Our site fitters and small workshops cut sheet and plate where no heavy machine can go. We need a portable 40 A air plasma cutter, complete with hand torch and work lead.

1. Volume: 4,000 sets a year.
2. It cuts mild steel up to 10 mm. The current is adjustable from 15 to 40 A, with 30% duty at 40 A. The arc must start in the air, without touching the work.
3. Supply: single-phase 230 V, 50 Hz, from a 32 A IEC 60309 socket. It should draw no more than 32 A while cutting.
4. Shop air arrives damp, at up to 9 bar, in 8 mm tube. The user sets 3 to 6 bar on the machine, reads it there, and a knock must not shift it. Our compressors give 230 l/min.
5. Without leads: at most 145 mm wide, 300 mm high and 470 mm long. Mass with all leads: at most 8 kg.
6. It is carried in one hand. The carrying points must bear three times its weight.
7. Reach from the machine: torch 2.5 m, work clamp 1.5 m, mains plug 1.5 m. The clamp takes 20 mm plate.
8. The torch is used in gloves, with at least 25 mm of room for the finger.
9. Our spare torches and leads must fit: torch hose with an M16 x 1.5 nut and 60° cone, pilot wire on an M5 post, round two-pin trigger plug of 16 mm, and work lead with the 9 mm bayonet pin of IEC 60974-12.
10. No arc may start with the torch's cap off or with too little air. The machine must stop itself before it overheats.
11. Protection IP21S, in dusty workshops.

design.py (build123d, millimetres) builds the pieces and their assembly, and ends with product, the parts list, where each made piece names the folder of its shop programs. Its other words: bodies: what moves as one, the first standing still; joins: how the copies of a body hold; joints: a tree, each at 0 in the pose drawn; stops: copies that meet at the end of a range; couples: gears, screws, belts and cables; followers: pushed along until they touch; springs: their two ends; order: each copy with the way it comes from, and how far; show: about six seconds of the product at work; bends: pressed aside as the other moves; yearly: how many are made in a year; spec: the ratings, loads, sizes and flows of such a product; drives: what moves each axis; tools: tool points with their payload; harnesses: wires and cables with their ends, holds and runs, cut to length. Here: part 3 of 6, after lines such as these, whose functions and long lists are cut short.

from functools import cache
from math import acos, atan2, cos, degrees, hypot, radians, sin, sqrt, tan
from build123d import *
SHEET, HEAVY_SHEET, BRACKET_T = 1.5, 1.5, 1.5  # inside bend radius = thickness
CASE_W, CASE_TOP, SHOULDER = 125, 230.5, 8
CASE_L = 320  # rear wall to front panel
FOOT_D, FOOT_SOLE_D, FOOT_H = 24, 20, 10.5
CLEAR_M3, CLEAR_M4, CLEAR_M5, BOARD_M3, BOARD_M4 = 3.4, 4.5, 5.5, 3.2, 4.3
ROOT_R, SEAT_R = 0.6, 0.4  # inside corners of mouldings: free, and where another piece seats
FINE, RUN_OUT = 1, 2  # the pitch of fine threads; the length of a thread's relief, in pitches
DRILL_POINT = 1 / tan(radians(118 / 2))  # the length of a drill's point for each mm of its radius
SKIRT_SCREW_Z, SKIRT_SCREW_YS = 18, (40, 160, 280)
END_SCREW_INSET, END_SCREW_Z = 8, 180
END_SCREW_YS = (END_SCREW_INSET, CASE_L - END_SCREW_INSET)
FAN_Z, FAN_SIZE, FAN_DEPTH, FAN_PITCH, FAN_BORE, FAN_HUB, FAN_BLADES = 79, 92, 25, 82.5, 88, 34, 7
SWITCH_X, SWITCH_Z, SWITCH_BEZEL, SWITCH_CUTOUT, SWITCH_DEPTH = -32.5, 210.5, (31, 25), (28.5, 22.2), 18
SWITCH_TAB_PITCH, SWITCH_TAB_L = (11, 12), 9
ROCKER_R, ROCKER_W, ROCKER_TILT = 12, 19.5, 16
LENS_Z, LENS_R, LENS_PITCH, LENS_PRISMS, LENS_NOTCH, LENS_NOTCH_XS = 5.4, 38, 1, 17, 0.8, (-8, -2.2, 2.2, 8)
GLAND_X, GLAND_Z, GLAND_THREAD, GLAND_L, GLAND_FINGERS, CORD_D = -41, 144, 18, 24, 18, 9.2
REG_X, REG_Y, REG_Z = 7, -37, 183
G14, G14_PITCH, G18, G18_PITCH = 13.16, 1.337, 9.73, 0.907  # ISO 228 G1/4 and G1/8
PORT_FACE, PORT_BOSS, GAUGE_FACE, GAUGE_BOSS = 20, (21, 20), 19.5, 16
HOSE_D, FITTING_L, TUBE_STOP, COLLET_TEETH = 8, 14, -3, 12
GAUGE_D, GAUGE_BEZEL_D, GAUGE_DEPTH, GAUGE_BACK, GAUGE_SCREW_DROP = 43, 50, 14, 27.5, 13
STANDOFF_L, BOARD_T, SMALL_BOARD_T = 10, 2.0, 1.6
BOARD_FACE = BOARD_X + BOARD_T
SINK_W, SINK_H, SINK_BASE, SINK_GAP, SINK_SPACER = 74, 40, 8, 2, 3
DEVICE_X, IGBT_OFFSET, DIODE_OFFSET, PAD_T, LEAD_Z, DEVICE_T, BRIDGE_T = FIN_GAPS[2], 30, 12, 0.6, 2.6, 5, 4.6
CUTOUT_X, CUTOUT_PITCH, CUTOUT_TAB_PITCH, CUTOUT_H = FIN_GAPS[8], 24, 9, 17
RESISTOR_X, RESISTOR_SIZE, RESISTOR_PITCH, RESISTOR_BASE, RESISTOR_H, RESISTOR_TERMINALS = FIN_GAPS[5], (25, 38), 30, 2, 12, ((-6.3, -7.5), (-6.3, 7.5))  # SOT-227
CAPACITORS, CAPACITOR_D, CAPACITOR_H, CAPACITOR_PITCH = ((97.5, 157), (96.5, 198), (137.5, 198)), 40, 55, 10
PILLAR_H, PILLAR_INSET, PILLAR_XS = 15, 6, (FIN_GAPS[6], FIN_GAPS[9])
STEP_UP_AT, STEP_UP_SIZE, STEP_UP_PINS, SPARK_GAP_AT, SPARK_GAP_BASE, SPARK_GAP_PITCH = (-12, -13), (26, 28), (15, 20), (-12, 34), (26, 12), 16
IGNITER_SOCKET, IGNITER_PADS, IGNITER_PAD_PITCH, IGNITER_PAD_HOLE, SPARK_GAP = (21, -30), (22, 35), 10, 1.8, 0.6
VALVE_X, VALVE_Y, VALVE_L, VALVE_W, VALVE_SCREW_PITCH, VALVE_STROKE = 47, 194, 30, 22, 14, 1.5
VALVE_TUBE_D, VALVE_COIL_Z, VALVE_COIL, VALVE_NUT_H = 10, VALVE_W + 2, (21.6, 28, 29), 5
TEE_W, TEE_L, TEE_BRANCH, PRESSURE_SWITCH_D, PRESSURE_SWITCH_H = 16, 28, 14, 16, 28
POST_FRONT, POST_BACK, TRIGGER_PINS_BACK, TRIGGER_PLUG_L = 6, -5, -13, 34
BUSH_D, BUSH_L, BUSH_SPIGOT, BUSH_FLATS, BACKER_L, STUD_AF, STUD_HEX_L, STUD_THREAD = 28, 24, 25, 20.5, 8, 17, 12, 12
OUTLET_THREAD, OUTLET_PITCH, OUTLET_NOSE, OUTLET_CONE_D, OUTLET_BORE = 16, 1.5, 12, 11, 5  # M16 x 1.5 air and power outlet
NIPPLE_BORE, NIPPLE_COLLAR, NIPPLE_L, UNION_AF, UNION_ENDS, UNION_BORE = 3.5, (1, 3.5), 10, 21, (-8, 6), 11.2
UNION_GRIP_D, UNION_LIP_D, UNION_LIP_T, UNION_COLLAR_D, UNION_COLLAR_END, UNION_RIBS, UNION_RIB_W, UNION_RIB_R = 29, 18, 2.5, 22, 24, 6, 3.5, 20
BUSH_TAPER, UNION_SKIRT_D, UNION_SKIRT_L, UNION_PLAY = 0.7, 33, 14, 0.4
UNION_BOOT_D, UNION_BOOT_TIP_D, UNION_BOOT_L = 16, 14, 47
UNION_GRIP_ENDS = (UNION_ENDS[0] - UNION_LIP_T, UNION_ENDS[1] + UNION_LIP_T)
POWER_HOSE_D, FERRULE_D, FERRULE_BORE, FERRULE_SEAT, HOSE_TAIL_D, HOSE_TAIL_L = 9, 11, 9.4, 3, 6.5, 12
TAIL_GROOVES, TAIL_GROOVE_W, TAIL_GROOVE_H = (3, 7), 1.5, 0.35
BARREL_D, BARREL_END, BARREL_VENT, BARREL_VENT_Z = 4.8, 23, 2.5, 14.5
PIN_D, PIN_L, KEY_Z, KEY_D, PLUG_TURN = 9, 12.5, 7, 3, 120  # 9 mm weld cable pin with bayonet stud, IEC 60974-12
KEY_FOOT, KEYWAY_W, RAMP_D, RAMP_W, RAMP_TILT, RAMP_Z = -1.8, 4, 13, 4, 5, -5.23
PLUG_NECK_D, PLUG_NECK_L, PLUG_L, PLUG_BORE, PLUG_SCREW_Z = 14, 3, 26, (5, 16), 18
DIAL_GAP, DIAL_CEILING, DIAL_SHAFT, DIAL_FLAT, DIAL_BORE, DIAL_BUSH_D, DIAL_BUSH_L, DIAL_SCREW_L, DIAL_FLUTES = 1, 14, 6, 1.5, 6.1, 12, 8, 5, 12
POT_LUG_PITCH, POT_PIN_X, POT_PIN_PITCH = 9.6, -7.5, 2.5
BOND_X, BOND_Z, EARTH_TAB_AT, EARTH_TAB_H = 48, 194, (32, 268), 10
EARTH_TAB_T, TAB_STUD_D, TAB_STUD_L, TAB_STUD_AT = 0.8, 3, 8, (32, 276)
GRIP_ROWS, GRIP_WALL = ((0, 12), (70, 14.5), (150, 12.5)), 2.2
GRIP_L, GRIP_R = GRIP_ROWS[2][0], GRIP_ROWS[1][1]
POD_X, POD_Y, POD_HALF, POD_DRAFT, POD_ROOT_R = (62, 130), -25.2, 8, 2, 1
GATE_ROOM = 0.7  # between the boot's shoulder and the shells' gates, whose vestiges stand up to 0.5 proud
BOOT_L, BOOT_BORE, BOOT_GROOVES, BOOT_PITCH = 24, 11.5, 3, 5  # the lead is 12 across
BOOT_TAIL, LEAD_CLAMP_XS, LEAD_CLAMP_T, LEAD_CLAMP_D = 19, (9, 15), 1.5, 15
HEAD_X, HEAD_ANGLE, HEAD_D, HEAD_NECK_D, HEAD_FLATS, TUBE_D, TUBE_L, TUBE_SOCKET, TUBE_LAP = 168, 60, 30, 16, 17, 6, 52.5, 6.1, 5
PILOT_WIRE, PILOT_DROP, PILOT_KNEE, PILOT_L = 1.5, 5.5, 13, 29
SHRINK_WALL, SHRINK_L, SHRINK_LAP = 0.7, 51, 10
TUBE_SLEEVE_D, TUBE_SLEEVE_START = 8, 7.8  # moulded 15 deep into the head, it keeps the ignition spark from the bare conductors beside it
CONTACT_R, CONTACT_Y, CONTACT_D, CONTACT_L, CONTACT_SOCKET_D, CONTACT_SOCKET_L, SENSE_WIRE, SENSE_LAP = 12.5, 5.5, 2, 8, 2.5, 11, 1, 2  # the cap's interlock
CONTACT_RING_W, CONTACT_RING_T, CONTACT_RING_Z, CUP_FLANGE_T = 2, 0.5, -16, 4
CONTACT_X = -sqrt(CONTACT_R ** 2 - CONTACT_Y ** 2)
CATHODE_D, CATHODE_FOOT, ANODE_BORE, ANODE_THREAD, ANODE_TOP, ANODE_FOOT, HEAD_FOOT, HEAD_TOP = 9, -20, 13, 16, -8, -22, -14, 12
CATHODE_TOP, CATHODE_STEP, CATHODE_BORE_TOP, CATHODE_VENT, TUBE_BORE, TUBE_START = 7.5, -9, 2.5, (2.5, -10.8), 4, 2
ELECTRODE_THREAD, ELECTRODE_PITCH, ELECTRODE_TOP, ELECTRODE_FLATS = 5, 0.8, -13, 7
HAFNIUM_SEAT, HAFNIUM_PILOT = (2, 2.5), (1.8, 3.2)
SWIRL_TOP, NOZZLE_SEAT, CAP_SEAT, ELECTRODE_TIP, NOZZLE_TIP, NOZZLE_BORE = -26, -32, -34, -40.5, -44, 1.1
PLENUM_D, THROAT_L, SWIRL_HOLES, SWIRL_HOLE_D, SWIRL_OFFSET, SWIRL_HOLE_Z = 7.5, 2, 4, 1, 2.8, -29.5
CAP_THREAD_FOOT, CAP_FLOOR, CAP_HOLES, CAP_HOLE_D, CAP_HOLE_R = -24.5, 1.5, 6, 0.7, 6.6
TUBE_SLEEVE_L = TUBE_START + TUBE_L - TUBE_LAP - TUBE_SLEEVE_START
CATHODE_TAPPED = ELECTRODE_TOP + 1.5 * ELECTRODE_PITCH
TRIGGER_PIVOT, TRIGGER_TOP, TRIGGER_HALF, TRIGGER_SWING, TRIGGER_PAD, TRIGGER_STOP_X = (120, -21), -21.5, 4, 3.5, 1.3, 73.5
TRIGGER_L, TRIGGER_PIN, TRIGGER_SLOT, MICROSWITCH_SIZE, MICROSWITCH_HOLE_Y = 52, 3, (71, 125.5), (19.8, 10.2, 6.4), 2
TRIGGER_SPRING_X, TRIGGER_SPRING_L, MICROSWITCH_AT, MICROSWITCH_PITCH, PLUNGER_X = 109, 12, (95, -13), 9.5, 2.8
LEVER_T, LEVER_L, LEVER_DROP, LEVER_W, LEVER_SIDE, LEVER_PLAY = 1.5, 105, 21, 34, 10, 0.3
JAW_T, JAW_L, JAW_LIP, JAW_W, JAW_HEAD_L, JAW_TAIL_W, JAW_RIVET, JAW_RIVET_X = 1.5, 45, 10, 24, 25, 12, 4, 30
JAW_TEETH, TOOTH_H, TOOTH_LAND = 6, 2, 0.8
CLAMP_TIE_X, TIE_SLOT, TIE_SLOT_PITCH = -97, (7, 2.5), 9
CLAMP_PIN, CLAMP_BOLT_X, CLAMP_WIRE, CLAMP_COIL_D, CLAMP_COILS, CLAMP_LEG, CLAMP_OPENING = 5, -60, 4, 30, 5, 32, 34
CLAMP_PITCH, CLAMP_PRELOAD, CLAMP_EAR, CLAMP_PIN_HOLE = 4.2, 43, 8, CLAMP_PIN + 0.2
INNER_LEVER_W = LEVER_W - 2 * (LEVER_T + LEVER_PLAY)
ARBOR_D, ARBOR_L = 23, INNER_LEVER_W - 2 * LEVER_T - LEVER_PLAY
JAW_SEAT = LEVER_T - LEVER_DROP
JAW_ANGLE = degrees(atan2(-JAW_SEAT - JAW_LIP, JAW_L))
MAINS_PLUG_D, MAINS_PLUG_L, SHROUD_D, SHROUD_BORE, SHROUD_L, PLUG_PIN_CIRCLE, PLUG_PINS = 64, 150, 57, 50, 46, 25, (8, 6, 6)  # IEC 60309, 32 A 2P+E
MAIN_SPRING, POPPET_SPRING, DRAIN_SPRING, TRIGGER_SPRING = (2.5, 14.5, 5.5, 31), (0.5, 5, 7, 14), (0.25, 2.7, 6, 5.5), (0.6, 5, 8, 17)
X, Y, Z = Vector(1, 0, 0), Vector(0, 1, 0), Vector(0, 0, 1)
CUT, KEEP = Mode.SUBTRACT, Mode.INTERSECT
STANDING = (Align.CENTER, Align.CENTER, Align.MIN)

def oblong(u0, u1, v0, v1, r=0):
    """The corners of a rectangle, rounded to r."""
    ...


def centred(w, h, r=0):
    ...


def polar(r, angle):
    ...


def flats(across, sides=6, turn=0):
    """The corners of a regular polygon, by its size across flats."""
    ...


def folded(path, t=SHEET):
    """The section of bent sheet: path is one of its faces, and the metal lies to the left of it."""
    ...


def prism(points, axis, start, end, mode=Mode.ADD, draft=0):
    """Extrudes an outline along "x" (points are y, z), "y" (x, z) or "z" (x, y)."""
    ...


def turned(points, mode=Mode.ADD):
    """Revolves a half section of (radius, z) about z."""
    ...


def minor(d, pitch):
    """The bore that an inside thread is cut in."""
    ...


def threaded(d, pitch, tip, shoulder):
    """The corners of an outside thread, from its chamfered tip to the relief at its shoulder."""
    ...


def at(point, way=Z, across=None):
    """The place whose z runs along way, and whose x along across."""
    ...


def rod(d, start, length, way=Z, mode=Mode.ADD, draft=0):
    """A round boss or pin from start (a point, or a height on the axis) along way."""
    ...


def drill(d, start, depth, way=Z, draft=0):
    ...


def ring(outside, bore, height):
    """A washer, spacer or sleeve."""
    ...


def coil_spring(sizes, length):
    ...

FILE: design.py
def make_trigger():
    """z runs along its pivot; its tail rests inside the handle's pod, and the pad on its back lifts the switch's plunger by 1.4."""
    top, rest = TRIGGER_TOP - TRIGGER_PIVOT[1], POD_Y + GRIP_WALL + 0.1 - TRIGGER_PIVOT[1]
    x = MICROSWITCH_AT[0] + PLUNGER_X - TRIGGER_PIVOT[0]
    pad = [(x + 3, top, 1), (x + 2, top + TRIGGER_PAD), (x - 2, top + TRIGGER_PAD), (x - 3, top, 1)]
    with BuildPart() as part:
        prism([(4, 2, 3), (-4, 2, 2), (-6, top, 1), *pad, (-TRIGGER_L, top), (-TRIGGER_L, rest), (-47.5, rest), (-47, -13, 2), (-28, -9, 30), (4, -7, 3)],
              "z", 0, TRIGGER_HALF, draft=1)
        prism([(2, -2.1), (-45, -2.1), (-45, -10), (-28, -7), (2, -5)], "z", TRIGGER_HALF, 1, CUT, draft=1)
        rod(TRIGGER_PIN, 0, TRIGGER_HALF + 2.3)
        mirror(about=Plane.XY)
        rod(3.2, (TRIGGER_SPRING_X - TRIGGER_PIVOT[0], top - 0.5, 0), 3, Y)
    return part.part


def make_trigger_spring():
    return coil_spring(TRIGGER_SPRING, TRIGGER_SPRING_L)


def make_torch_boot():
    """The lead's bend relief, grooved so that it gives; its neck sits in the end of the handle (z = 0), whose ribs squeeze its tail onto the lead."""
    neck, bore, root, tip = HEAD_NECK_D / 2, BOOT_BORE / 2, 10.5, 8
    with BuildPart() as part:
        turned([(bore, -BOOT_TAIL), (neck, -BOOT_TAIL), (neck, -GRIP_WALL - 2), (9.5, -GRIP_WALL - 2), (9.5, -GRIP_WALL), (neck, -GRIP_WALL), (neck, GATE_ROOM),
                (root, GATE_ROOM), (tip, BOOT_L), (bore, BOOT_L)])
        for k in range(1, BOOT_GROOVES + 1):
            z = k * BOOT_PITCH
            turned(oblong(root + (tip - root) * z / BOOT_L - 1.2, 2 * root, z - 1, z + 1, 0.8), CUT)
    return part.part


def make_cathode():
    """It takes current and air from the gas tube, holds the electrode by M5, and lets the air out above it."""
    r, bore, (vent, vent_z) = CATHODE_D / 2, (ELECTRODE_THREAD - ELECTRODE_PITCH) / 2, CATHODE_VENT
    with BuildPart() as part:
        turned([(0, CATHODE_TOP), (r, CATHODE_TOP), (r, CATHODE_STEP), (r - 0.5, CATHODE_STEP), (r - 0.5, CATHODE_FOOT),
                (bore, CATHODE_FOOT), (bore, CATHODE_BORE_TOP), (0, CATHODE_BORE_TOP + bore * DRILL_POINT)])
        drill(ELECTRODE_THREAD, CATHODE_FOOT, CATHODE_TAPPED - CATHODE_FOOT)
        drill(TUBE_SOCKET, TUBE_WAY * TUBE_START, CATHODE_D, TUBE_WAY)
        drill(TUBE_BORE, 0, CATHODE_D, TUBE_WAY)
        drill(vent, (0, -CATHODE_D, vent_z), 2 * CATHODE_D, Y)
    return part.part


def make_gas_tube():
    return ring(TUBE_D, TUBE_BORE, TUBE_L)


def make_anode_sleeve():
    """It leads the pilot current to the cap and the nozzle: M16 x 1."""
    r, bore, top = ANODE_THREAD / 2, ANODE_BORE / 2, ANODE_TOP - ANODE_FOOT
    with BuildPart() as part:
        turned([(bore, 0), (r - 0.7, 0), (r, 0.7), (r, top), (bore, top)])
    return part.part


def pilot_conductor_path():
    """From the side of the anode sleeve, under the gas tube, into the handle."""
    r, under = (ANODE_THREAD + PILOT_WIRE) / 2, TUBE_WAY.cross(Y) * PILOT_DROP
    with BuildLine() as path:
        FilletPolyline((-r, 0, ANODE_TOP - 4), (-r, 0, ANODE_TOP + 3), under + TUBE_WAY * PILOT_KNEE, under + TUBE_WAY * PILOT_L, radius=2.5)
    return path.wire()


def bare_wire(d, path):
    with BuildPart() as part:
        with BuildSketch(Plane(path @ 0, z_dir=path % 0)):
            Circle(d / 2)
        sweep(path=path)
    return part.part


def make_pilot_conductor():
    return bare_wire(PILOT_WIRE, pilot_conductor_path())


def sense_conductor_path():
    """From a contact's socket, beside the gas tube, into the handle."""
    with BuildLine() as path:
        FilletPolyline((CONTACT_X, 0, HEAD_FOOT + CONTACT_SOCKET_L - SENSE_LAP), TUBE_WAY * (CONTACT_X / TUBE_WAY.X), TUBE_WAY * PILOT_L, radius=2.5)
    return path.wire()


def make_sense_conductor():
    return bare_wire(SENSE_WIRE, sense_conductor_path())


def torch_head_shot():
    """The room that the mould leaves for the head and for what it is moulded over."""
    r, back, front = HEAD_NECK_D / 2, HEAD_X - GRIP_L + GRIP_WALL, HEAD_X - GRIP_L
    with BuildPart() as neck:  # the handle's end wall lies between its two collars
        turned([(0, 0), (r, 0), (r, front - 2.2), (r + 2, front - 2), (r + 2, front - 0.2), (r, front),
                (r, back), (r + 2, back + 0.2), (r + 2, back + 2.5), (2, back + 3.2), (0, back + 3.2)])
        for side in (-1, 1):  # the shells grip these flats
            prism(oblong(-HEAD_D, HEAD_D, side * HEAD_FLATS / 2, side * HEAD_D), "z", back, TUBE_L, CUT)
    with BuildPart() as part:
        turned([(0, HEAD_TOP), (HEAD_D / 2, HEAD_TOP - 0.5, 5), (HEAD_D / 2, HEAD_FOOT), (ANODE_BORE / 2, HEAD_FOOT), (ANODE_BORE / 2, ANODE_FOOT), (5.3, ANODE_FOOT),
                (5, CATHODE_STEP), (0, CATHODE_STEP)])
        with Locations(at((0, 0, 0), TUBE_WAY)):
            add(neck.part)
    return part.part


def make_torch_head():
    """The insulating body, moulded over cathode, sleeved gas tube, anode sleeve, the sockets of the cap's two contacts, and their three conductors."""
    shot, conductor, sense = torch_head_shot(), make_pilot_conductor(), make_sense_conductor()
    with BuildPart() as part:
        add(shot)
        turned(oblong(ANODE_BORE / 2, ANODE_THREAD / 2, HEAD_FOOT, ANODE_TOP), CUT)
        drill(CATHODE_D, CATHODE_STEP, CATHODE_TOP - CATHODE_STEP)
        drill(TUBE_D, 0, TUBE_L, TUBE_WAY)
        drill(TUBE_SLEEVE_D, TUBE_WAY * TUBE_SLEEVE_START, TUBE_SLEEVE_L, TUBE_WAY)
        add(conductor, mode=CUT)
        with GridLocations(0, 2 * CONTACT_Y, 1, 2):
            add(sense, mode=CUT)
            drill(CONTACT_SOCKET_D, (CONTACT_X, 0, HEAD_FOOT), CONTACT_SOCKET_L)
    return part.part


def make_electrode():
    with BuildPart() as part:
        turned([(0, ELECTRODE_TOP), *threaded(ELECTRODE_THREAD, ELECTRODE_PITCH, ELECTRODE_TOP, CATHODE_FOOT), (4, CATHODE_FOOT), (4, SWIRL_TOP), (3, SWIRL_TOP),
                (3, ELECTRODE_TIP + 1.8), (2, ELECTRODE_TIP), (0, ELECTRODE_TIP)])
        prism(centred(ELECTRODE_FLATS, 10), "z", ELECTRODE_TIP, 0, KEEP)  # flats for the spanner, 4 clear of the head's skirt
        for d, depth in (HAFNIUM_PILOT, HAFNIUM_SEAT):
            drill(d, ELECTRODE_TIP, depth)
    return part.part


def make_swirl_ring():
    """Four holes that miss the axis set the air spinning round the electrode."""
    r = PLENUM_D / 2
    with BuildPart() as part:
        turned([(3.05, SWIRL_TOP), (4.4, SWIRL_TOP), (5, SWIRL_TOP - 1.2), (5, NOZZLE_SEAT), (r, NOZZLE_SEAT), (r, SWIRL_TOP - 2), (3.05, SWIRL_TOP - 2)])
        for angle in range(0, 360, 360 // SWIRL_HOLES):
            drill(SWIRL_HOLE_D, (*polar(SWIRL_OFFSET, angle), SWIRL_HOLE_Z), 6, Vector(*polar(1, angle + 90)))
    return part.part


def make_nozzle():
    r, throat = PLENUM_D / 2, NOZZLE_TIP + THROAT_L
    with BuildPart() as part:
        turned([(5.05, NOZZLE_SEAT + 1), (6, NOZZLE_SEAT + 1), (6, CAP_SEAT), (5, CAP_SEAT), (5, NOZZLE_TIP + 4), (2.2, NOZZLE_TIP), (NOZZLE_BORE / 2, NOZZLE_TIP),
                (NOZZLE_BORE / 2, throat), (r, throat + (r - NOZZLE_BORE / 2) * DRILL_POINT), (r, NOZZLE_SEAT), (5.05, NOZZLE_SEAT)])
    return part.part


def make_retaining_cap():
    """It clamps nozzle and swirl ring against the electrode's collar; six holes pass the cooling air."""
    r, bore, top, foot = ANODE_THREAD / 2, minor(ANODE_THREAD, FINE) / 2, HEAD_FOOT - 0.5, CAP_SEAT - CAP_FLOOR
    with BuildPart() as part:
        turned([(r, top), (9.25, top), (9.25, foot + 0.5), (8.75, foot), (5.1, foot), (5.1, CAP_SEAT), (bore, CAP_SEAT), (bore, CAP_THREAD_FOOT), (r, CAP_THREAD_FOOT)])
        with Locations((0, 0, CAP_SEAT)), PolarLocations(CAP_HOLE_R, CAP_HOLES):
            Hole(CAP_HOLE_D / 2, CAP_FLOOR)
    return part.part


def make_shield_cup():
    """The groove in its flange holds the contact ring, apart from the live cap."""
    top, r, groove = HEAD_FOOT - 0.5, HEAD_D / 2, CONTACT_RING_W / 2 + 0.2
    with BuildPart() as part:
        turned([(9.35, top), (r, top), (r, top - CUP_FLANGE_T), (11.5, top - 2 * CUP_FLANGE_T), (11.5, CAP_SEAT - 2.5, 2), (8, NOZZLE_TIP + 2.5), (5.8, NOZZLE_TIP + 2.5),
                (7.8, CAP_SEAT - 1.5), (9.35, CAP_SEAT - 1.5)])
        turned(oblong(CONTACT_R - groove, CONTACT_R + groove, CONTACT_RING_Z, top), CUT)
    return part.part


def make_contact_ring():
    """With the cap screwed home it bridges the head's two contacts, which lie in the trigger's loop; one turn back opens them."""
    return ring(2 * CONTACT_R + CONTACT_RING_W, 2 * CONTACT_R - CONTACT_RING_W, CONTACT_RING_T)


def hose_tail(shoulder):
    """A nipple's seat for the ferrule, and the grooved tail that the hose is pushed on up to the shoulder.

    The hose's copper strand is soldered in the barrel at the tip; the air leaves by the cross hole and flows round the strand.
    """
    r, seat, tip, mouth = HOSE_TAIL_D / 2, shoulder - FERRULE_SEAT, shoulder + HOSE_TAIL_L, shoulder + BARREL_END
    turned([(0, seat), (FERRULE_BORE / 2, seat), (FERRULE_BORE / 2, shoulder), (r, shoulder), (r, tip - 1.5), (BARREL_D / 2, tip), (BARREL_D / 2, mouth), (0, mouth)])
    for z in TAIL_GROOVES:
        turned(oblong(r - TAIL_GROOVE_H, r + 1, shoulder + z, shoulder + z + TAIL_GROOVE_W), CUT)
    drill(BARREL_VENT, (0, -r, shoulder + BARREL_VENT_Z), HOSE_TAIL_D, Y)


def make_hose_ferrule():
    """Crimped over the hose, it presses it into the grooves of the nipple's tail."""
    return ring(FERRULE_D, FERRULE_BORE, FERRULE_SEAT + HOSE_TAIL_L)

def make_nipple_sleeve():
    """Shrunk over the live nipple and ferrule, down onto the tube's sleeve and onto the hose, it leaves none of their metal bare in the handle."""
    step = TUBE_LAP + FERRULE_SEAT + HOSE_TAIL_L
    inside = [(TUBE_SLEEVE_D / 2, -SHRINK_LAP), (TUBE_SLEEVE_D / 2, -2), (FERRULE_D / 2, 0), (FERRULE_D / 2, step), (FERRULE_BORE / 2, step + 3), (FERRULE_BORE / 2, SHRINK_L)]
    with BuildPart() as part:
        turned([*inside, *[(r + SHRINK_WALL, z) for r, z in inside[::-1]]])
    return part.part


def make_torch_nipple():
    """The torch's end of the air and power hose, soldered on the gas tube; z = 0 is the hose's end."""
    foot = -FERRULE_SEAT - TUBE_LAP
    with BuildPart() as part:
        rod(FERRULE_D, foot, TUBE_LAP)
        hose_tail(0)
        drill(NIPPLE_BORE, foot, BARREL_END - foot)
        drill(TUBE_SOCKET, foot, TUBE_LAP)
    return part.part


def make_lead_nipple():
    """The machine's end of the air and power hose, with a 60 degree cone; z = 0 is the outlet's mouth."""
    r, tip, (front, back) = OUTLET_CONE_D / 2, -2 / tan(radians(30)), NIPPLE_COLLAR
    with BuildPart() as part:
        turned([(0, tip), (r - 2, tip), (r, 0), (r, front), (7, front), (7, back), (0, back)])
        rod(FERRULE_D, back, NIPPLE_L - FERRULE_SEAT - back)
        hose_tail(NIPPLE_L)
        drill(NIPPLE_BORE, tip, NIPPLE_L + BARREL_END - tip)
    return part.part


def union_hexagon():
    """The union nut before it is bored."""
    (mouth, back), r = UNION_ENDS, UNION_AF / 2
    with BuildPart() as part:
        prism(flats(UNION_AF), "z", mouth, back)
        turned([(0, mouth), (r - 0.2, mouth), (r + 1.5, mouth + 1), (r + 1.5, back - 1), (r - 0.2, back), (0, back)], KEEP)
    return part.part


def make_union_nut():
    blank = union_hexagon()
    with BuildPart() as part:
        add(blank)
        drill(OUTLET_THREAD, UNION_ENDS[0], NIPPLE_COLLAR[1] - UNION_ENDS[0])  # M16 x 1.5
        drill(UNION_BORE, 0, UNION_ENDS[1])
    return part.part


def make_union_grip():
    """Moulded round the live nut's hexagon, it takes a hand's 4 N m by its ribs, which seat the cone with 1.1 kN.

    Its skirt turns freely round the bush and its collar round the boot: a spark has 17 to go either way.
    """
    (front, back), r, lip, skirt, collar = UNION_GRIP_ENDS, UNION_GRIP_D / 2, UNION_LIP_D / 2, UNION_SKIRT_D / 2, UNION_COLLAR_D / 2
    mouth, bush, boot = -OUTLET_NOSE - UNION_SKIRT_L, BUSH_D / 2 - BUSH_TAPER + UNION_PLAY, UNION_BOOT_D / 2 + UNION_PLAY
    blank = union_hexagon()
    with BuildPart() as part:
        with BuildSketch(Plane.XY.offset(front)):
            with PolarLocations((UNION_RIB_R + UNION_AF / 2) / 2, UNION_RIBS):
                SlotOverall(UNION_RIB_R - UNION_AF / 2, UNION_RIB_W)
        extrude(amount=UNION_ENDS[1] - front, taper=1)
        fillet(part.edges().group_by(Axis.Z)[-1], 1)
        turned([(bush + BUSH_TAPER * UNION_SKIRT_L / BUSH_L, mouth), (skirt - 0.3, mouth), (skirt, front), (skirt - 0.1, front + 2), (r, front + 4), (r - 0.3, back, 2),
                (collar, back, 1), (collar - 0.3, UNION_COLLAR_END, 1), (boot + 0.3, UNION_COLLAR_END), (boot, UNION_ENDS[1]), (lip - 0.1, UNION_ENDS[0]), (lip, front),
                (bush, front, ROOT_R)])
        add(blank, mode=CUT)
    return part.part


def make_union_boot():
    """Stretched over the ferrule, it keeps the hose from kinking."""
    neck = FERRULE_D / 2 - 0.15
    with BuildPart() as part:
        turned([(neck, 0), (UNION_BOOT_D / 2, 0), (UNION_BOOT_TIP_D / 2, UNION_BOOT_L), (neck, UNION_BOOT_L)])
    return part.part


# ======== Work lead
def make_work_plug():
    """A 9 mm weld cable pin; z = 0 bears on the socket. A set screw clamps the 10 mm2 cable in its ferrule, and the grip turns the hexagon."""
    r, neck = PIN_D / 2 - 0.03, PLUG_NECK_D / 2
    with BuildPart() as part:
        turned([(0, -PIN_L), (r - 0.8, -PIN_L), (r, 0.8 - PIN_L), (r, 0), (neck, 0), (neck, PLUG_NECK_L), (0, PLUG_NECK_L)])
        add(hexagon(STUD_AF, PLUG_NECK_L, PLUG_L))
        drill(PLUG_BORE[0], PLUG_L, PLUG_BORE[1], -Z)
        drill(KEY_D, (KEY_FOOT, 0, -KEY_Z), PIN_D, X)
        drill(5, PLUG_SCREW_Z, STUD_AF, Y)  # M5
    return part.part


def make_plug_grip():
    """Its lip is stretched over the plug's hexagon and closes round the neck."""
    neck = PLUG_NECK_D / 2 - 0.2
    with BuildPart() as part:
        turned([(neck, 0.5), (12.5, 0.5, 1), (12.5, 4), (11.2, 5), (11.2, 27, 4), (5.8, 38, 10), (5.3, 46), (3.3, 46), (3.5, 36), (neck, PLUG_L + 2)])
        prism([(*p, 0.5) for p in flats(STUD_AF - 0.3)], "z", PLUG_NECK_L, PLUG_L, CUT)
    return part.part


def clamp_holes(y, depth):
    """For the jaw's rivet and for the screw of its tail."""
    for d, x in ((JAW_RIVET + 0.2, JAW_RIVET_X), (CLEAR_M5, CLAMP_BOLT_X)):
        drill(d, (x, y, 0), depth, Y)


def clamp_lever(width):
    """A channel with two ears at the pivot (the z axis); it backs its jaw up to the bend."""
    half, web, nose = width / 2, -LEVER_DROP, JAW_L - JAW_T
    with BuildPart() as part:
        prism(folded([(CLAMP_EAR + 1, half), (web, half), (web, -half), (CLAMP_EAR + 1, -half)], LEVER_T), "x", -LEVER_L, nose)
        prism([(-LEVER_L, web), (nose, web), (nose, web + 7, 2), (18, web + LEVER_SIDE, 5), (6, CLAMP_EAR, 6), (-6, CLAMP_EAR, 6), (-24, web + LEVER_SIDE, 8),
               (-LEVER_L, web + LEVER_SIDE, 3)], "z", -half, half, KEEP)
        drill(CLAMP_PIN_HOLE, -half, width)
        clamp_holes(web, LEVER_T)
    return part.part


def make_outer_clamp_lever():
    """A tie through its two slots takes the lead's pull."""
    lever = clamp_lever(LEVER_W)
    with BuildPart() as part:
        add(lever)
        with BuildSketch(Plane.XZ.offset(LEVER_DROP)):
            with Locations((CLAMP_TIE_X, 0)), GridLocations(0, TIE_SLOT_PITCH, 1, 2):
                SlotOverall(*TIE_SLOT)
        extrude(amount=-LEVER_T, mode=CUT)
    return part.part


def make_inner_clamp_lever():
    return clamp_lever(INNER_LEVER_W)


def make_clamp_jaw():
    """Half-hard copper with a toothed lip; its tail leads the current under the spring to the screw in the handle."""
    half, tail, neck, end, top = JAW_W / 2, JAW_TAIL_W / 2, JAW_L - JAW_HEAD_L, CLAMP_BOLT_X - JAW_TAIL_W / 2, JAW_SEAT + JAW_LIP
    pitch = (JAW_W - TOOTH_LAND) / (JAW_TEETH - 1)
    side = [(end, tail, 3), (neck - tail, tail, 3), (neck, half, 3), (JAW_L, half)]
    with BuildPart() as part:
        prism(folded([(end, JAW_SEAT), (JAW_L, JAW_SEAT), (JAW_L, top)], JAW_T), "z", -half, half)
        prism(side + [(x, -z, *r) for x, z, *r in side[::-1]], "y", JAW_SEAT, top, KEEP)
        for k in range(1, JAW_TEETH):
            z, gap = pitch * (k - JAW_TEETH / 2), (pitch - TOOTH_LAND) / 2
            prism([(top, z - gap), (top, z + gap), (top - TOOTH_H, z)], "x", JAW_L - JAW_T, JAW_L, CUT)
        clamp_holes(JAW_SEAT, JAW_T)
    return part.part


def make_spring_arbor():
    """It sits on the rivet and fills nine tenths of the clamp spring's bore."""
    with BuildPart() as part:
        Cylinder(ARBOR_D / 2, ARBOR_L)
        Hole(CLAMP_PIN_HOLE / 2)
    return part.part


def clamp_spring_path():
    """The coil bears on its arbor; its first leg bears on the outer lever's web, its last on the inner one's."""
    r, edge = CLAMP_COIL_D / 2, (CLAMP_COIL_D + CLAMP_WIRE) / 2
    back = r - (CLAMP_WIRE + ARBOR_D) / 2
    reach = LEVER_DROP - LEVER_T + back * sin(radians(JAW_ANGLE))
    wrap = degrees(acos(reach / hypot(CLAMP_LEG, edge)) + atan2(edge, CLAMP_LEG)) - JAW_ANGLE
    pitch, turns = CLAMP_PITCH, CLAMP_COILS + wrap / 180
    helix = Edge.make_helix(pitch, pitch * turns, r).rotate(Axis.Z, -wrap).translate((-back, 0, -pitch * turns / 2))
    with BuildLine() as path:
        Line(helix @ 0 + polar(CLAMP_LEG, -90 - wrap), helix @ 0)
        add(helix)
        Line(helix @ 1, helix @ 1 + polar(CLAMP_LEG, 90 + wrap))
    return path.wire()


def make_clamp_spring():
    """A torsion spring that spreads the handles: wound 43 degrees further than it sits, it gives 80 N at the shut jaws and 105 N on 10 mm plate."""
    path = clamp_spring_path()
    with BuildPart() as part:
        with BuildSketch(Plane(path @ 0, z_dir=path % 0)):
            Circle(CLAMP_WIRE / 2)
        sweep(path=path)
    return part.part


# ======== Bought parts
def pan_screw(d, length, head, height, point=0):
    """A cross-recessed pan head screw; point is the length of a tapping screw's tip."""
    tip = (0.1 * d, point) if point else (0.38 * d, 0.12 * d)
    with BuildPart() as part:
        turned([(0, -length), (tip[0], -length), (d / 2, tip[1] - length), (d / 2, 0), (head / 2, 0), (head / 2, height, 0.6 * height), (0, height)])
        for axis in "xy":
            prism([(-0.28 * head, height), (0.28 * head, height), (0.08 * head, 0.35 * height), (-0.08 * head, 0.35 * height)], axis, -0.06 * head, 0.06 * head, CUT)
    return part.part


def machine_screw(d, length):
    return pan_screw(d, length, *{3: (5.6, 2.4), 4: (8, 3.1), 5: (9.5, 3.7)}[d])


def tapping_screw(d, length):
    return pan_screw(d, length, 1.9 * d, 0.83 * d, 0.8 * d)


def button_screw(length):
    with BuildPart() as part:
        turned([(0, -length), (1.55, -length), (2, 0.5 - length), (2, 0), (3.8, 0), (3.8, 0.5), (2.6, 2.2, 2), (0, 2.2)])
        prism(flats(2.5), "z", 0.8, 2.2, CUT)
    return part.part


def hexagon(across, start, end, turn=0):
    """A hexagon with chamfered corners, as a body to add."""
    r, c = across / 2, 0.06 * across
    with BuildPart() as part:
        prism(flats(across, 6, turn), "z", start, end)
        turned([(0, start), (0.98 * r, start), (1.17 * r, start + c), (1.17 * r, end - c), (0.98 * r, end), (0, end)], KEEP)
    return part.part


def nut(d, across, height):
    with BuildPart() as part:
        add(hexagon(across, 0, height))
        drill(d, 0, height)
    return part.part


def lock_nut(d, across, height, overall):
    """With a nylon insert."""
    with BuildPart() as part:
        add(hexagon(across, 0, height))
        turned([(0, height), (0.47 * across, height), (0.4 * across, overall), (0, overall)])
        drill(d, 0, overall)
    return part.part


def lock_washer(outside, bore, thickness, teeth=0):
    """A split spring washer, or one with teeth round its rim."""
    with BuildPart() as part:
        add(ring(outside, bore, thickness))
        with PolarLocations(outside / 2, teeth or 1):
            Box(2 if teeth else outside, 0.4, thickness, align=STANDING, mode=CUT)
    return part.part


def make_earth_tab():
    """A 6.3 x 0.8 tab; its foot lies on z = 0 and has a hole for the stud."""
    with BuildPart() as part:
        prism(folded([(-12, 0), (0.4, 0), (0.4, EARTH_TAB_H)], EARTH_TAB_T), "x", -3.15, 3.15)
        drill(CLEAR_M3, (0, EARTH_TAB_AT[1] - TAB_STUD_AT[1], 0), EARTH_TAB_T)
        drill(1.7, (0, -1, EARTH_TAB_H - 4), 2, Y)
    return part.part


def pin(d, length):
    with BuildPart() as part:
        rod(d, 0, length)
    return part.part


def o_ring(bore, cord):
    with BuildPart() as part:
        Torus((bore + cord) / 2, cord / 2)
    return part.part


def set_screw(d, length):
    with BuildPart() as part:
        rod(d, 0, length, -Z)
        prism(flats(d / 2), "z", -2, 0, CUT)
    return part.part


def make_flange_nut():
    with BuildPart() as part:
        add(hexagon(7, 0, 4.6))
        turned([(0, 0), (5, 0), (5, 0.8), (3.4, 1.5), (0, 1.5)])
        drill(4, 0, 4.6)
    return part.part


def clinch_nut(d, shank, outside, height=2):
    with BuildPart() as part:
        turned([(d / 2, -0.9), (shank / 2, -0.9), (shank / 2, 0), (outside / 2, 0), (outside / 2, height), (d / 2, height)])
    return part.part


def rivet(d, grip):
    """A solid rivet with both its round heads."""
    r, head, high = d / 2, 0.875 * d, 0.6 * d
    with BuildPart() as part:
        turned([(0, high), (0.7 * head, high, high), (head, 0), (r, 0), (r, -grip), (head, -grip), (0.7 * head, -grip - high, high), (0, -grip - high)])
    return part.part


def make_fan_frame():
    """z = 0 lies on the wall; the air goes along +z."""
    with BuildPart() as part:
        for z in (0, FAN_DEPTH - 5):
            prism(centred(FAN_SIZE, FAN_SIZE, 4.5), "z", z, z + 5)
        rod(FAN_SIZE - 0.6, 0, FAN_DEPTH)
        drill(FAN_BORE + 0.6, 0, FAN_DEPTH)
        with PolarLocations(FAN_SIZE / 2 + 4, 4, 45):
            Box(10, 2, FAN_DEPTH, align=STANDING)
        with GridLocations(FAN_PITCH, FAN_PITCH, 2, 2):
            Cylinder(4.5, FAN_DEPTH, align=STANDING)
            Hole(2.15)
        with BuildSketch(Plane.XY.offset(FAN_DEPTH)):  # struts and motor
            Circle(FAN_HUB / 2)
            with PolarLocations(30, 4, 45):
                Rectangle(32, 3.5)
        extrude(amount=-3)
        rod(FAN_HUB - 7, 6, FAN_DEPTH - 6)
        drill(3.06, 6, 15)
    return part.part


def make_fan_rotor():
    root, tip = FAN_HUB / 2 - 1, FAN_BORE / 2 - 1
    with BuildSketch(Plane.XY.offset(3)) as edge:
        with BuildLine():
            ThreePointArc(polar(root, 0), polar(30, 1), polar(tip, 12))
            Line(polar(tip, 12), polar(tip, 9))
            ThreePointArc(polar(tip, 9), polar(30, -3), polar(root, -7))
            Line(polar(root, -7), polar(root, 0))
        make_face()
    blade = Solid.extrude_linear_with_rotation(edge.sketch.face(), (0, 0, 3), (0, 0, 16), -38)
    with BuildPart() as part:
        turned([(0, 1.5), (FAN_HUB / 2, 1.5, 1.2), (FAN_HUB / 2, 20.5), (FAN_HUB / 2 - 3, 20.5), (FAN_HUB / 2 - 3, 4), (3, 4), (3, 6), (1.5, 6), (1.5, 20), (0, 20)])
        with PolarLocations(0, FAN_BLADES):
            add(blade)
    return part.part


def make_switch_body():
    """z = 0 lies on the wall; a barb at each end catches behind it."""
    w, h = SWITCH_CUTOUT[0] - 0.4, SWITCH_CUTOUT[1] - 0.4
    with BuildPart() as part:
        prism(centred(*SWITCH_BEZEL, 1), "z", 0, 2.5)
        chamfer(part.edges().group_by(Axis.Z)[-1], 0.7)
        prism(centred(w, h), "z", -SWITCH_DEPTH, 0)
        for side in (-1, 1):
            prism([(side * w / 2, -SHEET), (side * (w / 2 + 0.8), -SHEET), (side * w / 2, -7)], "y", -5, 5)
        prism(centred(2 * ROCKER_R + 0.6, ROCKER_W + 0.4), "z", -ROCKER_R * sin(radians(10 + ROCKER_TILT)), 3, CUT)
        drill(2.1, (0, -h / 2, -0.01), h, Y)
        with Locations((0, 0, -SWITCH_DEPTH - SWITCH_TAB_L)), GridLocations(*SWITCH_TAB_PITCH, 2, 2):
            Box(0.8, 6.3, SWITCH_TAB_L, align=STANDING)  # 6.3 x 0.8 tabs
    return part.part


def make_switch_rocker():
    """Its dished lens is a field of small prisms."""
    heel, centre = polar(ROCKER_R, -10)[1], LENS_Z + LENS_R
    steps = [LENS_PITCH * (k - LENS_PRISMS // 2) for k in range(LENS_PRISMS)]
    with BuildPart() as facet:
        prism(centred(0.95 * LENS_PITCH, 0.95 * LENS_PITCH), "z", -0.02, 0.12, draft=68)
    with BuildPart() as part:
        rod(2 * ROCKER_R, (0, -ROCKER_W / 2, 0), ROCKER_W, Y)
        prism(oblong(-13, 13, heel, centre), "y", -ROCKER_W, ROCKER_W, KEEP)
        drill(2 * LENS_R, (0, -ROCKER_W, centre), 2 * ROCKER_W, Y)
        for side in (-1, 1):  # the ribs of the lens show at its ends
            for y in (-6, 0, 6):
                prism([polar(r, 90 - side * a) for r, a in ((11.3, 62), (13, 62), (13, 82), (11.3, 82))], "y", y - 2, y + 2, CUT)
        with Locations(*[(x, side * ROCKER_W / 2, LENS_Z - 2) for x in LENS_NOTCH_XS for side in (-1, 1)]):  # notches in its long edges
            Box(LENS_NOTCH, 2 * LENS_NOTCH, LENS_Z, align=STANDING, mode=CUT)
        rod(2, (0, -ROCKER_W / 2 - 1, 0), ROCKER_W + 2, Y)
        with Locations(*[Pos(0, y, centre) * Rot(0, degrees(s / LENS_R), 0) * Pos(0, 0, -LENS_R) for s in steps for y in steps]):
            add(facet.part)
    return part.part


def make_cord_gland():
    with BuildPart() as part:
        turned([(0, -9), (GLAND_THREAD / 2, -9), (GLAND_THREAD / 2, 9), (10.2, 9), (10.2, GLAND_L, 4), (0, GLAND_L)])
        add(hexagon(21, 0, 5, 30))
        add(hexagon(21, 8, 16, 30))
        drill(CORD_D, -9, GLAND_L + 9)
        drill(14, GLAND_L - 1.5, 1.5)
        with Locations((0, 0, GLAND_L - 1.5)), PolarLocations(CORD_D / 2 + 1.2, GLAND_FINGERS):  # slits between the fingers that grip the cord
            Box(1.8, 0.5, 2, rotation=(0, 0, 25), mode=CUT)
    return part.part


def make_grommet():
    with BuildPart() as part:
        turned([(4.2, -1.5), (8, -1.5, 1), (8, 0), (6, 0), (6, SHEET), (8, SHEET), (8, SHEET + 1.5, 1), (4.2, SHEET + 1.5)])
    return part.part


def make_mains_plug():
    """IEC 60309, with the earth pin at the shroud's key; the cord leaves its gland at z = 0."""
    r, face = MAINS_PLUG_D / 2, MAINS_PLUG_L - SHROUD_L
    with BuildPart() as part:
        turned([(0, 0), (17, 0, 4), (19, 24), (22, 24), (r - 3, 55, 30), (r - 2, face - 8), (r, face - 8, 1), (r, face, 1), (SHROUD_D / 2, face),
                (SHROUD_D / 2, MAINS_PLUG_L, 1), (SHROUD_BORE / 2, MAINS_PLUG_L), (SHROUD_BORE / 2, face), (0, face)])
        prism(oblong(-3, 3, SHROUD_BORE / 2 + 1, r, 1), "z", MAINS_PLUG_L - 12, MAINS_PLUG_L - 2)
        for k, d in enumerate(PLUG_PINS):
            rod(d, (*polar(PLUG_PIN_CIRCLE / 2, 90 + 120 * k), face), SHROUD_L - 1)
    return part.part


def make_push_in_fitting():
    """G1/4 male to an 8 mm tube; z = 0 bears on the port."""
    with BuildPart() as part:
        add(hexagon(14, 0, 8, 30))
        turned([(0, -7), (G14 / 2, -7), (G14 / 2, 0), (6.8, 0), (6.8, FITTING_L - 3), (0, FITTING_L - 3)])
        turned([(0, -7), (2.5, -7), (2.5, TUBE_STOP), (4.05, TUBE_STOP), (4.05, 6), (5, 6), (5, FITTING_L), (0, FITTING_L)], CUT)
    return part.part


def make_release_ring():
    with BuildPart() as part:
        turned([(4.05, 6), (5, 6), (5, FITTING_L - 1.8), (6.9, FITTING_L - 1.8), (6.9, FITTING_L, 0.6), (4.05, FITTING_L)])
        with Locations((0, 0, FITTING_L - 2.5)), PolarLocations(HOSE_D / 2, COLLET_TEETH):  # the gaps between the teeth that grip the tube
            Box(1, 0.5, 5, mode=CUT)
    return part.part


def make_outlet_fitting():
    with BuildPart() as part:
        add(hexagon(14, 0, 12))
        rod(13.6, 12, 12)
        drill(G18, 0, 8)
        drill(5, 0, 24)
        drill(HOSE_D + 0.1, 9, 15)
    return part.part


def make_gauge_case():
    """z = 0 lies on the outside of the hood; three catches hold it in the hole."""
    r, screw = GAUGE_D / 2, pan_screw(2.5, 4, 5, 1.2)
    with BuildPart() as catch:
        prism([(r - 0.5, -10), (r, -10), (r + 0.7, -SHEET), (r - 0.5, -SHEET)], "y", -2.5, 2.5)
    with BuildPart() as part:
        turned([(0, -GAUGE_DEPTH), (r, -GAUGE_DEPTH, 0.6), (r, 0), (GAUGE_BEZEL_D / 2, 0), (GAUGE_BEZEL_D / 2, 0.8), (r + 1, 2.2),
                (r - 2.5, 2.2), (r - 2.5, 1.8), (r - 1.5, 1.8), (r - 1.5, 0.6), (r - 2.5, 0.6), (r - 2.5, -4), (0, -4)])
        rod(25.5, (0, -3.5, -GAUGE_BACK), GAUGE_BACK - GAUGE_DEPTH)
        with Locations(at((0, -GAUGE_SCREW_DROP, -GAUGE_BACK), -Z)):  # it holds the movement
            add(screw)
        with PolarLocations(0, 3, 210):
            add(catch.part)
            with Locations((r, -3.3, -6), (r, 3.3, -6)):
                Box(3, 1.4, 9, mode=CUT)
        drill(8, -GAUGE_BACK, 6)
        drill(1.55, -9, 5)
    return part.part


def make_gauge_stem():
    """G1/8; z = 0 bears on the regulator."""
    length = CASE_W / 2 - GAUGE_BACK - REG_X - GAUGE_FACE
    with BuildPart() as part:
        turned([(0, -7), (G18 / 2, -7), (G18 / 2, 0), (5.4, 0), (5.4, 2.4), (4, 2.4), (4, length + 6), (0, length + 6)])
        add(hexagon(10, 2.4, length, 30))
        drill(2, -7, 12)
    return part.part


def make_gauge_dial():
    with BuildPart() as part:
        add(ring(GAUGE_D - 5, 3, 0.5))
        with BuildSketch(Plane.XY.offset(0.5)):  # half a bar a tick
            with PolarLocations(16, 21, -45, 270, endpoint=True):
                Rectangle(3, 0.5)
        extrude(amount=-0.2, mode=CUT)
    return part.part


def make_gauge_needle():
    with BuildPart() as part:
        prism([(-5, -1), (15, -0.2), (15, 0.2), (-5, 1)], "z", -2.2, -1.8)
        turned([(0, -9), (0.75, -9), (0.75, -2.6), (1.8, -2.6), (1.8, -1.4), (0, -1.4)])
    return part.part


def make_valve_body():
    """Normally closed: air enters at -y, stands round the plunger and leaves through the seat under it."""
    mid, half = VALVE_W / 2, VALVE_L / 2
    with BuildPart() as part:
        Box(VALVE_W, VALVE_L, VALVE_W, align=STANDING)
        rod(18, VALVE_W, VALVE_COIL_Z - VALVE_W)
        rod(VALVE_TUBE_D, VALVE_COIL_Z, VALVE_COIL[2] + VALVE_NUT_H + 1)
        for side in (-1, 1):
            drill(G14, (0, side * half, mid), 9, -side * Y)
            drill(4, (side * VALVE_SCREW_PITCH / 2, 0, 0), 9)
        drill(14, VALVE_W - 2.5, 3)
        drill(8.1, VALVE_W - 2.5, 20 + VALVE_STROKE)
        drill(3, (0, -5.5, mid), mid)
        drill(3, mid - 1.5, mid)
        drill(3, (0, 0, mid), half, Y)
    return part.part


def make_valve_coil():
    width, length, height = VALVE_COIL
    with BuildPart() as part:
        prism(centred(width, length, 4), "z", 0, height)
        chamfer(part.edges().filter_by(Plane.XY), 0.8)
        drill(VALVE_TUBE_D + 0.1, 0, height)
    return part.part


def make_air_tee():
    """z = 0 bears on the valve's inlet; the branch points along y."""
    with BuildPart() as part:
        prism(centred(TEE_W, TEE_W, 3), "z", 0, TEE_L)
        rod(G14, 0, 7, -Z)
        rod(TEE_W - 2, TEE_L / 2, TEE_BRANCH, Y)
        drill(G14, TEE_L, 9, -Z)
        drill(G18, (0, TEE_BRANCH, TEE_L / 2), 8, -Y)
        drill(8, -7, TEE_L + 7)
        drill(5, TEE_L / 2, TEE_BRANCH, Y)
    return part.part


def make_pressure_switch():
    """G1/8; z = 0 bears on the tee."""
    with BuildPart() as part:
        rod(G18, 0, 7, -Z)
        add(hexagon(14, 0, 6, 30))
        turned([(0, 6), (PRESSURE_SWITCH_D / 2, 6), (PRESSURE_SWITCH_D / 2, PRESSURE_SWITCH_H, 2), (0, PRESSURE_SWITCH_H)])
        drill(2, -7, 12)
    return part.part


def power_device(width, behind, ahead, thick, pins):
    """A flat package on z = 0 with its screw hole on the axis and its leads toward the board, at -x."""
    reach = DEVICE_X + SINK_SPACER + BOARD_T + 1.5
    with BuildPart() as part:
        prism(oblong(-behind, ahead, -width / 2, width / 2), "z", 0, thick)
        chamfer(part.edges().group_by(Axis.Z)[-1], 0.5)
        drill(3.5, 0, thick)
        for y in pins:
            prism(oblong(y - 0.6, y + 0.6, LEAD_Z - 0.3, LEAD_Z + 0.3), "x", -reach, -behind)
    return part.part


def make_thermal_pad():
    with BuildPart() as part:
        prism(oblong(-17.5, 7.5, -10, 10), "z", 0, PAD_T)
        drill(3.8, 0, PAD_T)
    return part.part


def make_bus_capacitor():
    with BuildPart() as part:
        turned([(0, 0), (CAPACITOR_D / 2, 0, 1), (CAPACITOR_D / 2, 3), (CAPACITOR_D / 2 - 0.8, 4), (CAPACITOR_D / 2, 5), (CAPACITOR_D / 2, CAPACITOR_H, 1.5), (0, CAPACITOR_H)])
        for side in (-1, 1):
            rod(1.8, (side * CAPACITOR_PITCH / 2, 0, 0), 4, -Z)
        chamfer(part.edges().group_by(Axis.Z)[0], 0.6)  # the snap-in pins' lead-in
    return part.part


def potted_part(length, width, height, pins, d):
    """A boxed part that stands on a board by its pins."""
    with BuildPart() as part:
        prism(centred(length, width, 1.5), "z", 0, height)
        for x, y in pins:
            rod(d, (x, y, 0), 3.5, -Z)
    return part.part


def make_spark_gap():
    """Two finned posts with tungsten tips, on a ceramic base."""
    with BuildPart() as part:
        Box(*SPARK_GAP_BASE, 3, align=STANDING)
        for side in (-1, 1):
            prism(oblong(side * 4, side * 12, -5, 5), "z", 3, 15)
            prism(oblong(side * 7.2, side * 8.8, -5, 5), "z", 7, 15, CUT)
            rod(4, (side * SPARK_GAP / 2, 0, 10), 4, side * X)
            rod(1.6, (side * SPARK_GAP_PITCH / 2, 0, 0), 3.5, -Z)
    return part.part


def make_thermal_switch():
    with BuildPart() as part:
        with BuildSketch():
            SlotOverall(CUTOUT_PITCH + 7, 8, rotation=90)
            with GridLocations(0, CUTOUT_PITCH, 1, 2):
                Circle(1.6, mode=CUT)
        extrude(amount=0.6)
        rod(16, 0, 10)
        with Locations((0, 0, 10)), GridLocations(CUTOUT_TAB_PITCH, 0, 2, 1):
            Box(0.5, 4.8, CUTOUT_H - 10, align=STANDING)
    return part.part


def make_pillar():
    with BuildPart() as part:
        prism(flats(5.5), "z", 0, PILLAR_H)
        rod(3, 0, 6, -Z)
        drill(3, PILLAR_H, 7, -Z)
    return part.part


def make_pilot_resistor():
    """z = 0 lies on the heat sink; the pilot arc puts 225 W into it."""
    with BuildPart() as part:
        prism(centred(*RESISTOR_SIZE, 4), "z", 0, RESISTOR_H - 3)
        with GridLocations(0, RESISTOR_PITCH, 1, 2):
            Hole(2.1)
        with BuildSketch(Plane.XY.offset(RESISTOR_BASE)):
            with GridLocations(0, RESISTOR_SIZE[1], 1, 2):
                SlotCenterToCenter(RESISTOR_SIZE[1] - RESISTOR_PITCH, 8.6, 90)
        extrude(amount=RESISTOR_H, mode=CUT)
        for x, y in RESISTOR_TERMINALS:
            rod(8, (x, y, RESISTOR_H), 3, -Z)
            drill(4, (x, y, RESISTOR_H), 6, -Z)  # M4
    return part.part


def make_potentiometer():
    """z = 0 stands on the board."""
    with BuildPart() as part:
        prism(oblong(-6.5, 4.8, -5, 5), "z", 0, 10)
        prism(oblong(-8, -6.5, -3.5, 3.5), "z", 0, 3)
        rod(7, 10, 5)
        drill(6.06, 4, 11)
        for k in (-1, 0, 1):
            rod(0.8, (POT_PIN_X, k * POT_PIN_PITCH, 0), 3.2, -Z)
        with GridLocations(0, POT_LUG_PITCH, 1, 2):
            Box(1.4, 0.4, 3.2, align=(Align.CENTER, Align.CENTER, Align.MAX))
    return part.part


def make_potentiometer_shaft():
    with BuildPart() as part:
        rod(DIAL_SHAFT, 4, 23)
        prism(oblong(-3, 3, -3, -DIAL_FLAT), "z", 16, 27, CUT)
    return part.part


def make_lamp():
    """A 5 mm LED on a spacer; z = 0 stands on the board."""
    with BuildPart() as part:
        turned([(0, 0), (2.5, 0), (2.5, 7), (2.9, 7), (2.9, 8), (2.5, 8), (2.5, 15.6, 2.4), (0, 15.6)])
        for side in (-1, 1):
            rod(0.7, (side * 1.27, 0, 0), 3.2, -Z)
    return part.part


def make_trigger_socket():
    with BuildPart() as part:
        turned([(0, -9), (8, -9), (8, 0), (9.5, 0), (9.5, 1.5), (8, 1.5), (8, 7), (6.3, 7), (6.3, -2), (0, -2)])
        for side in (-1, 1):
            rod(2.4, (side * 3, 0, TRIGGER_PINS_BACK), 17)
    return part.part


def make_trigger_plug():
    with BuildPart() as part:
        turned([(0, -1.5), (6.2, -1.5), (6.2, 7), (8, 7), (8, 2), (9.2, 2), (9.2, 11), (7.5, 11), (7.5, 26), (5, 29), (5, TRIGGER_PLUG_L), (0, TRIGGER_PLUG_L)])
        for side in (-1, 1):
            drill(2.4, (side * 3, 0, -1.5), 6)
    return part.part


def make_pilot_post():
    """Its insulating shoulder passes through the panel (z = 0); the M5 stud runs right through."""
    with BuildPart() as part:
        turned([(0, -18), (2.5, -18), (2.5, -2), (4, -2), (4, 0), (7, 0), (7, POST_FRONT), (2.5, POST_FRONT), (2.5, 17), (0, 17)])
    return part.part


def make_pilot_post_washer():
    with BuildPart() as part:
        turned([(4.1, -SHEET), (7, -SHEET), (7, POST_BACK), (2.6, POST_BACK), (2.6, -2.5), (4.1, -2.5)])
    return part.part


def make_pilot_post_cap():
    with BuildPart() as part:
        prism([(*p, 1) for p in flats(13, 8)], "z", 0, 13, draft=2)
        drill(5, 0, 11)
    return part.part


def make_microswitch():
    """Subminiature, with two leads; its plunger points to -y, stands 9.2 from the holes when free, and switches at 8.1 to 8.7."""
    with BuildPart() as part:
        Box(*MICROSWITCH_SIZE)
        with Locations((0, MICROSWITCH_HOLE_Y)), GridLocations(MICROSWITCH_PITCH, 0, 2, 1):
            Hole(1.2)
        drill(2.5, (PLUNGER_X, -5.1, 0), 4.5, Y)
    return part.part


def make_microswitch_plunger():
    with BuildPart() as part:
        turned([(0, 0), (1.2, 0, 1), (1.2, 5), (0, 5)])
    return part.part


def make_contact_socket():
    """z = 0 lies in the head's face."""
    with BuildPart() as part:
        rod(CONTACT_SOCKET_D, 0, CONTACT_SOCKET_L)
        drill(CONTACT_D, 0, CONTACT_L)
        drill(SENSE_WIRE, CONTACT_SOCKET_L, SENSE_LAP, -Z)
    return part.part


def make_cap_contact():
    """A barrel with a sprung plunger, which the contact ring has pushed in by 1."""
    r, tip = CONTACT_D / 2 + 0.015, CONTACT_RING_Z + CONTACT_RING_T - HEAD_FOOT
    with BuildPart() as part:
        turned([(0, tip), (0.7, tip, 0.5), (0.7, 0), (r, 0), (r, CONTACT_L), (0, CONTACT_L)])
    return part.part


# ======== Places
def spot(place, point):
    """A point of a placed piece, in the product."""
    return [round(v, 3) for v in (place * Pos(*point)).position]


def heading(place, way):
    """A direction of a placed piece, in the product."""
    return [round(v, 5) for v in (place * Pos(*way)).position - place.position]


def on_board(y, z, height=0):
    """On the parts side of the main board."""
    return at((BOARD_FACE + height, y, z), X)


def on_front(x, z, out=0):
    return at((x, CASE_L + out, z), Y, -X)


def on_rear(x, z, out=0):
    return at((x, -out, z), -Y)


def under_floor(x, y):
    return at((x, y, FOOT_H), -Z)


def up(z):
    return Pos(0, 0, z)


OVER = Rot(180, 0, 0)

SIDE_SCREWS = [(y, SKIRT_SCREW_Z) for y in SKIRT_SCREW_YS] + [(y, END_SCREW_Z) for y in END_SCREW_YS]
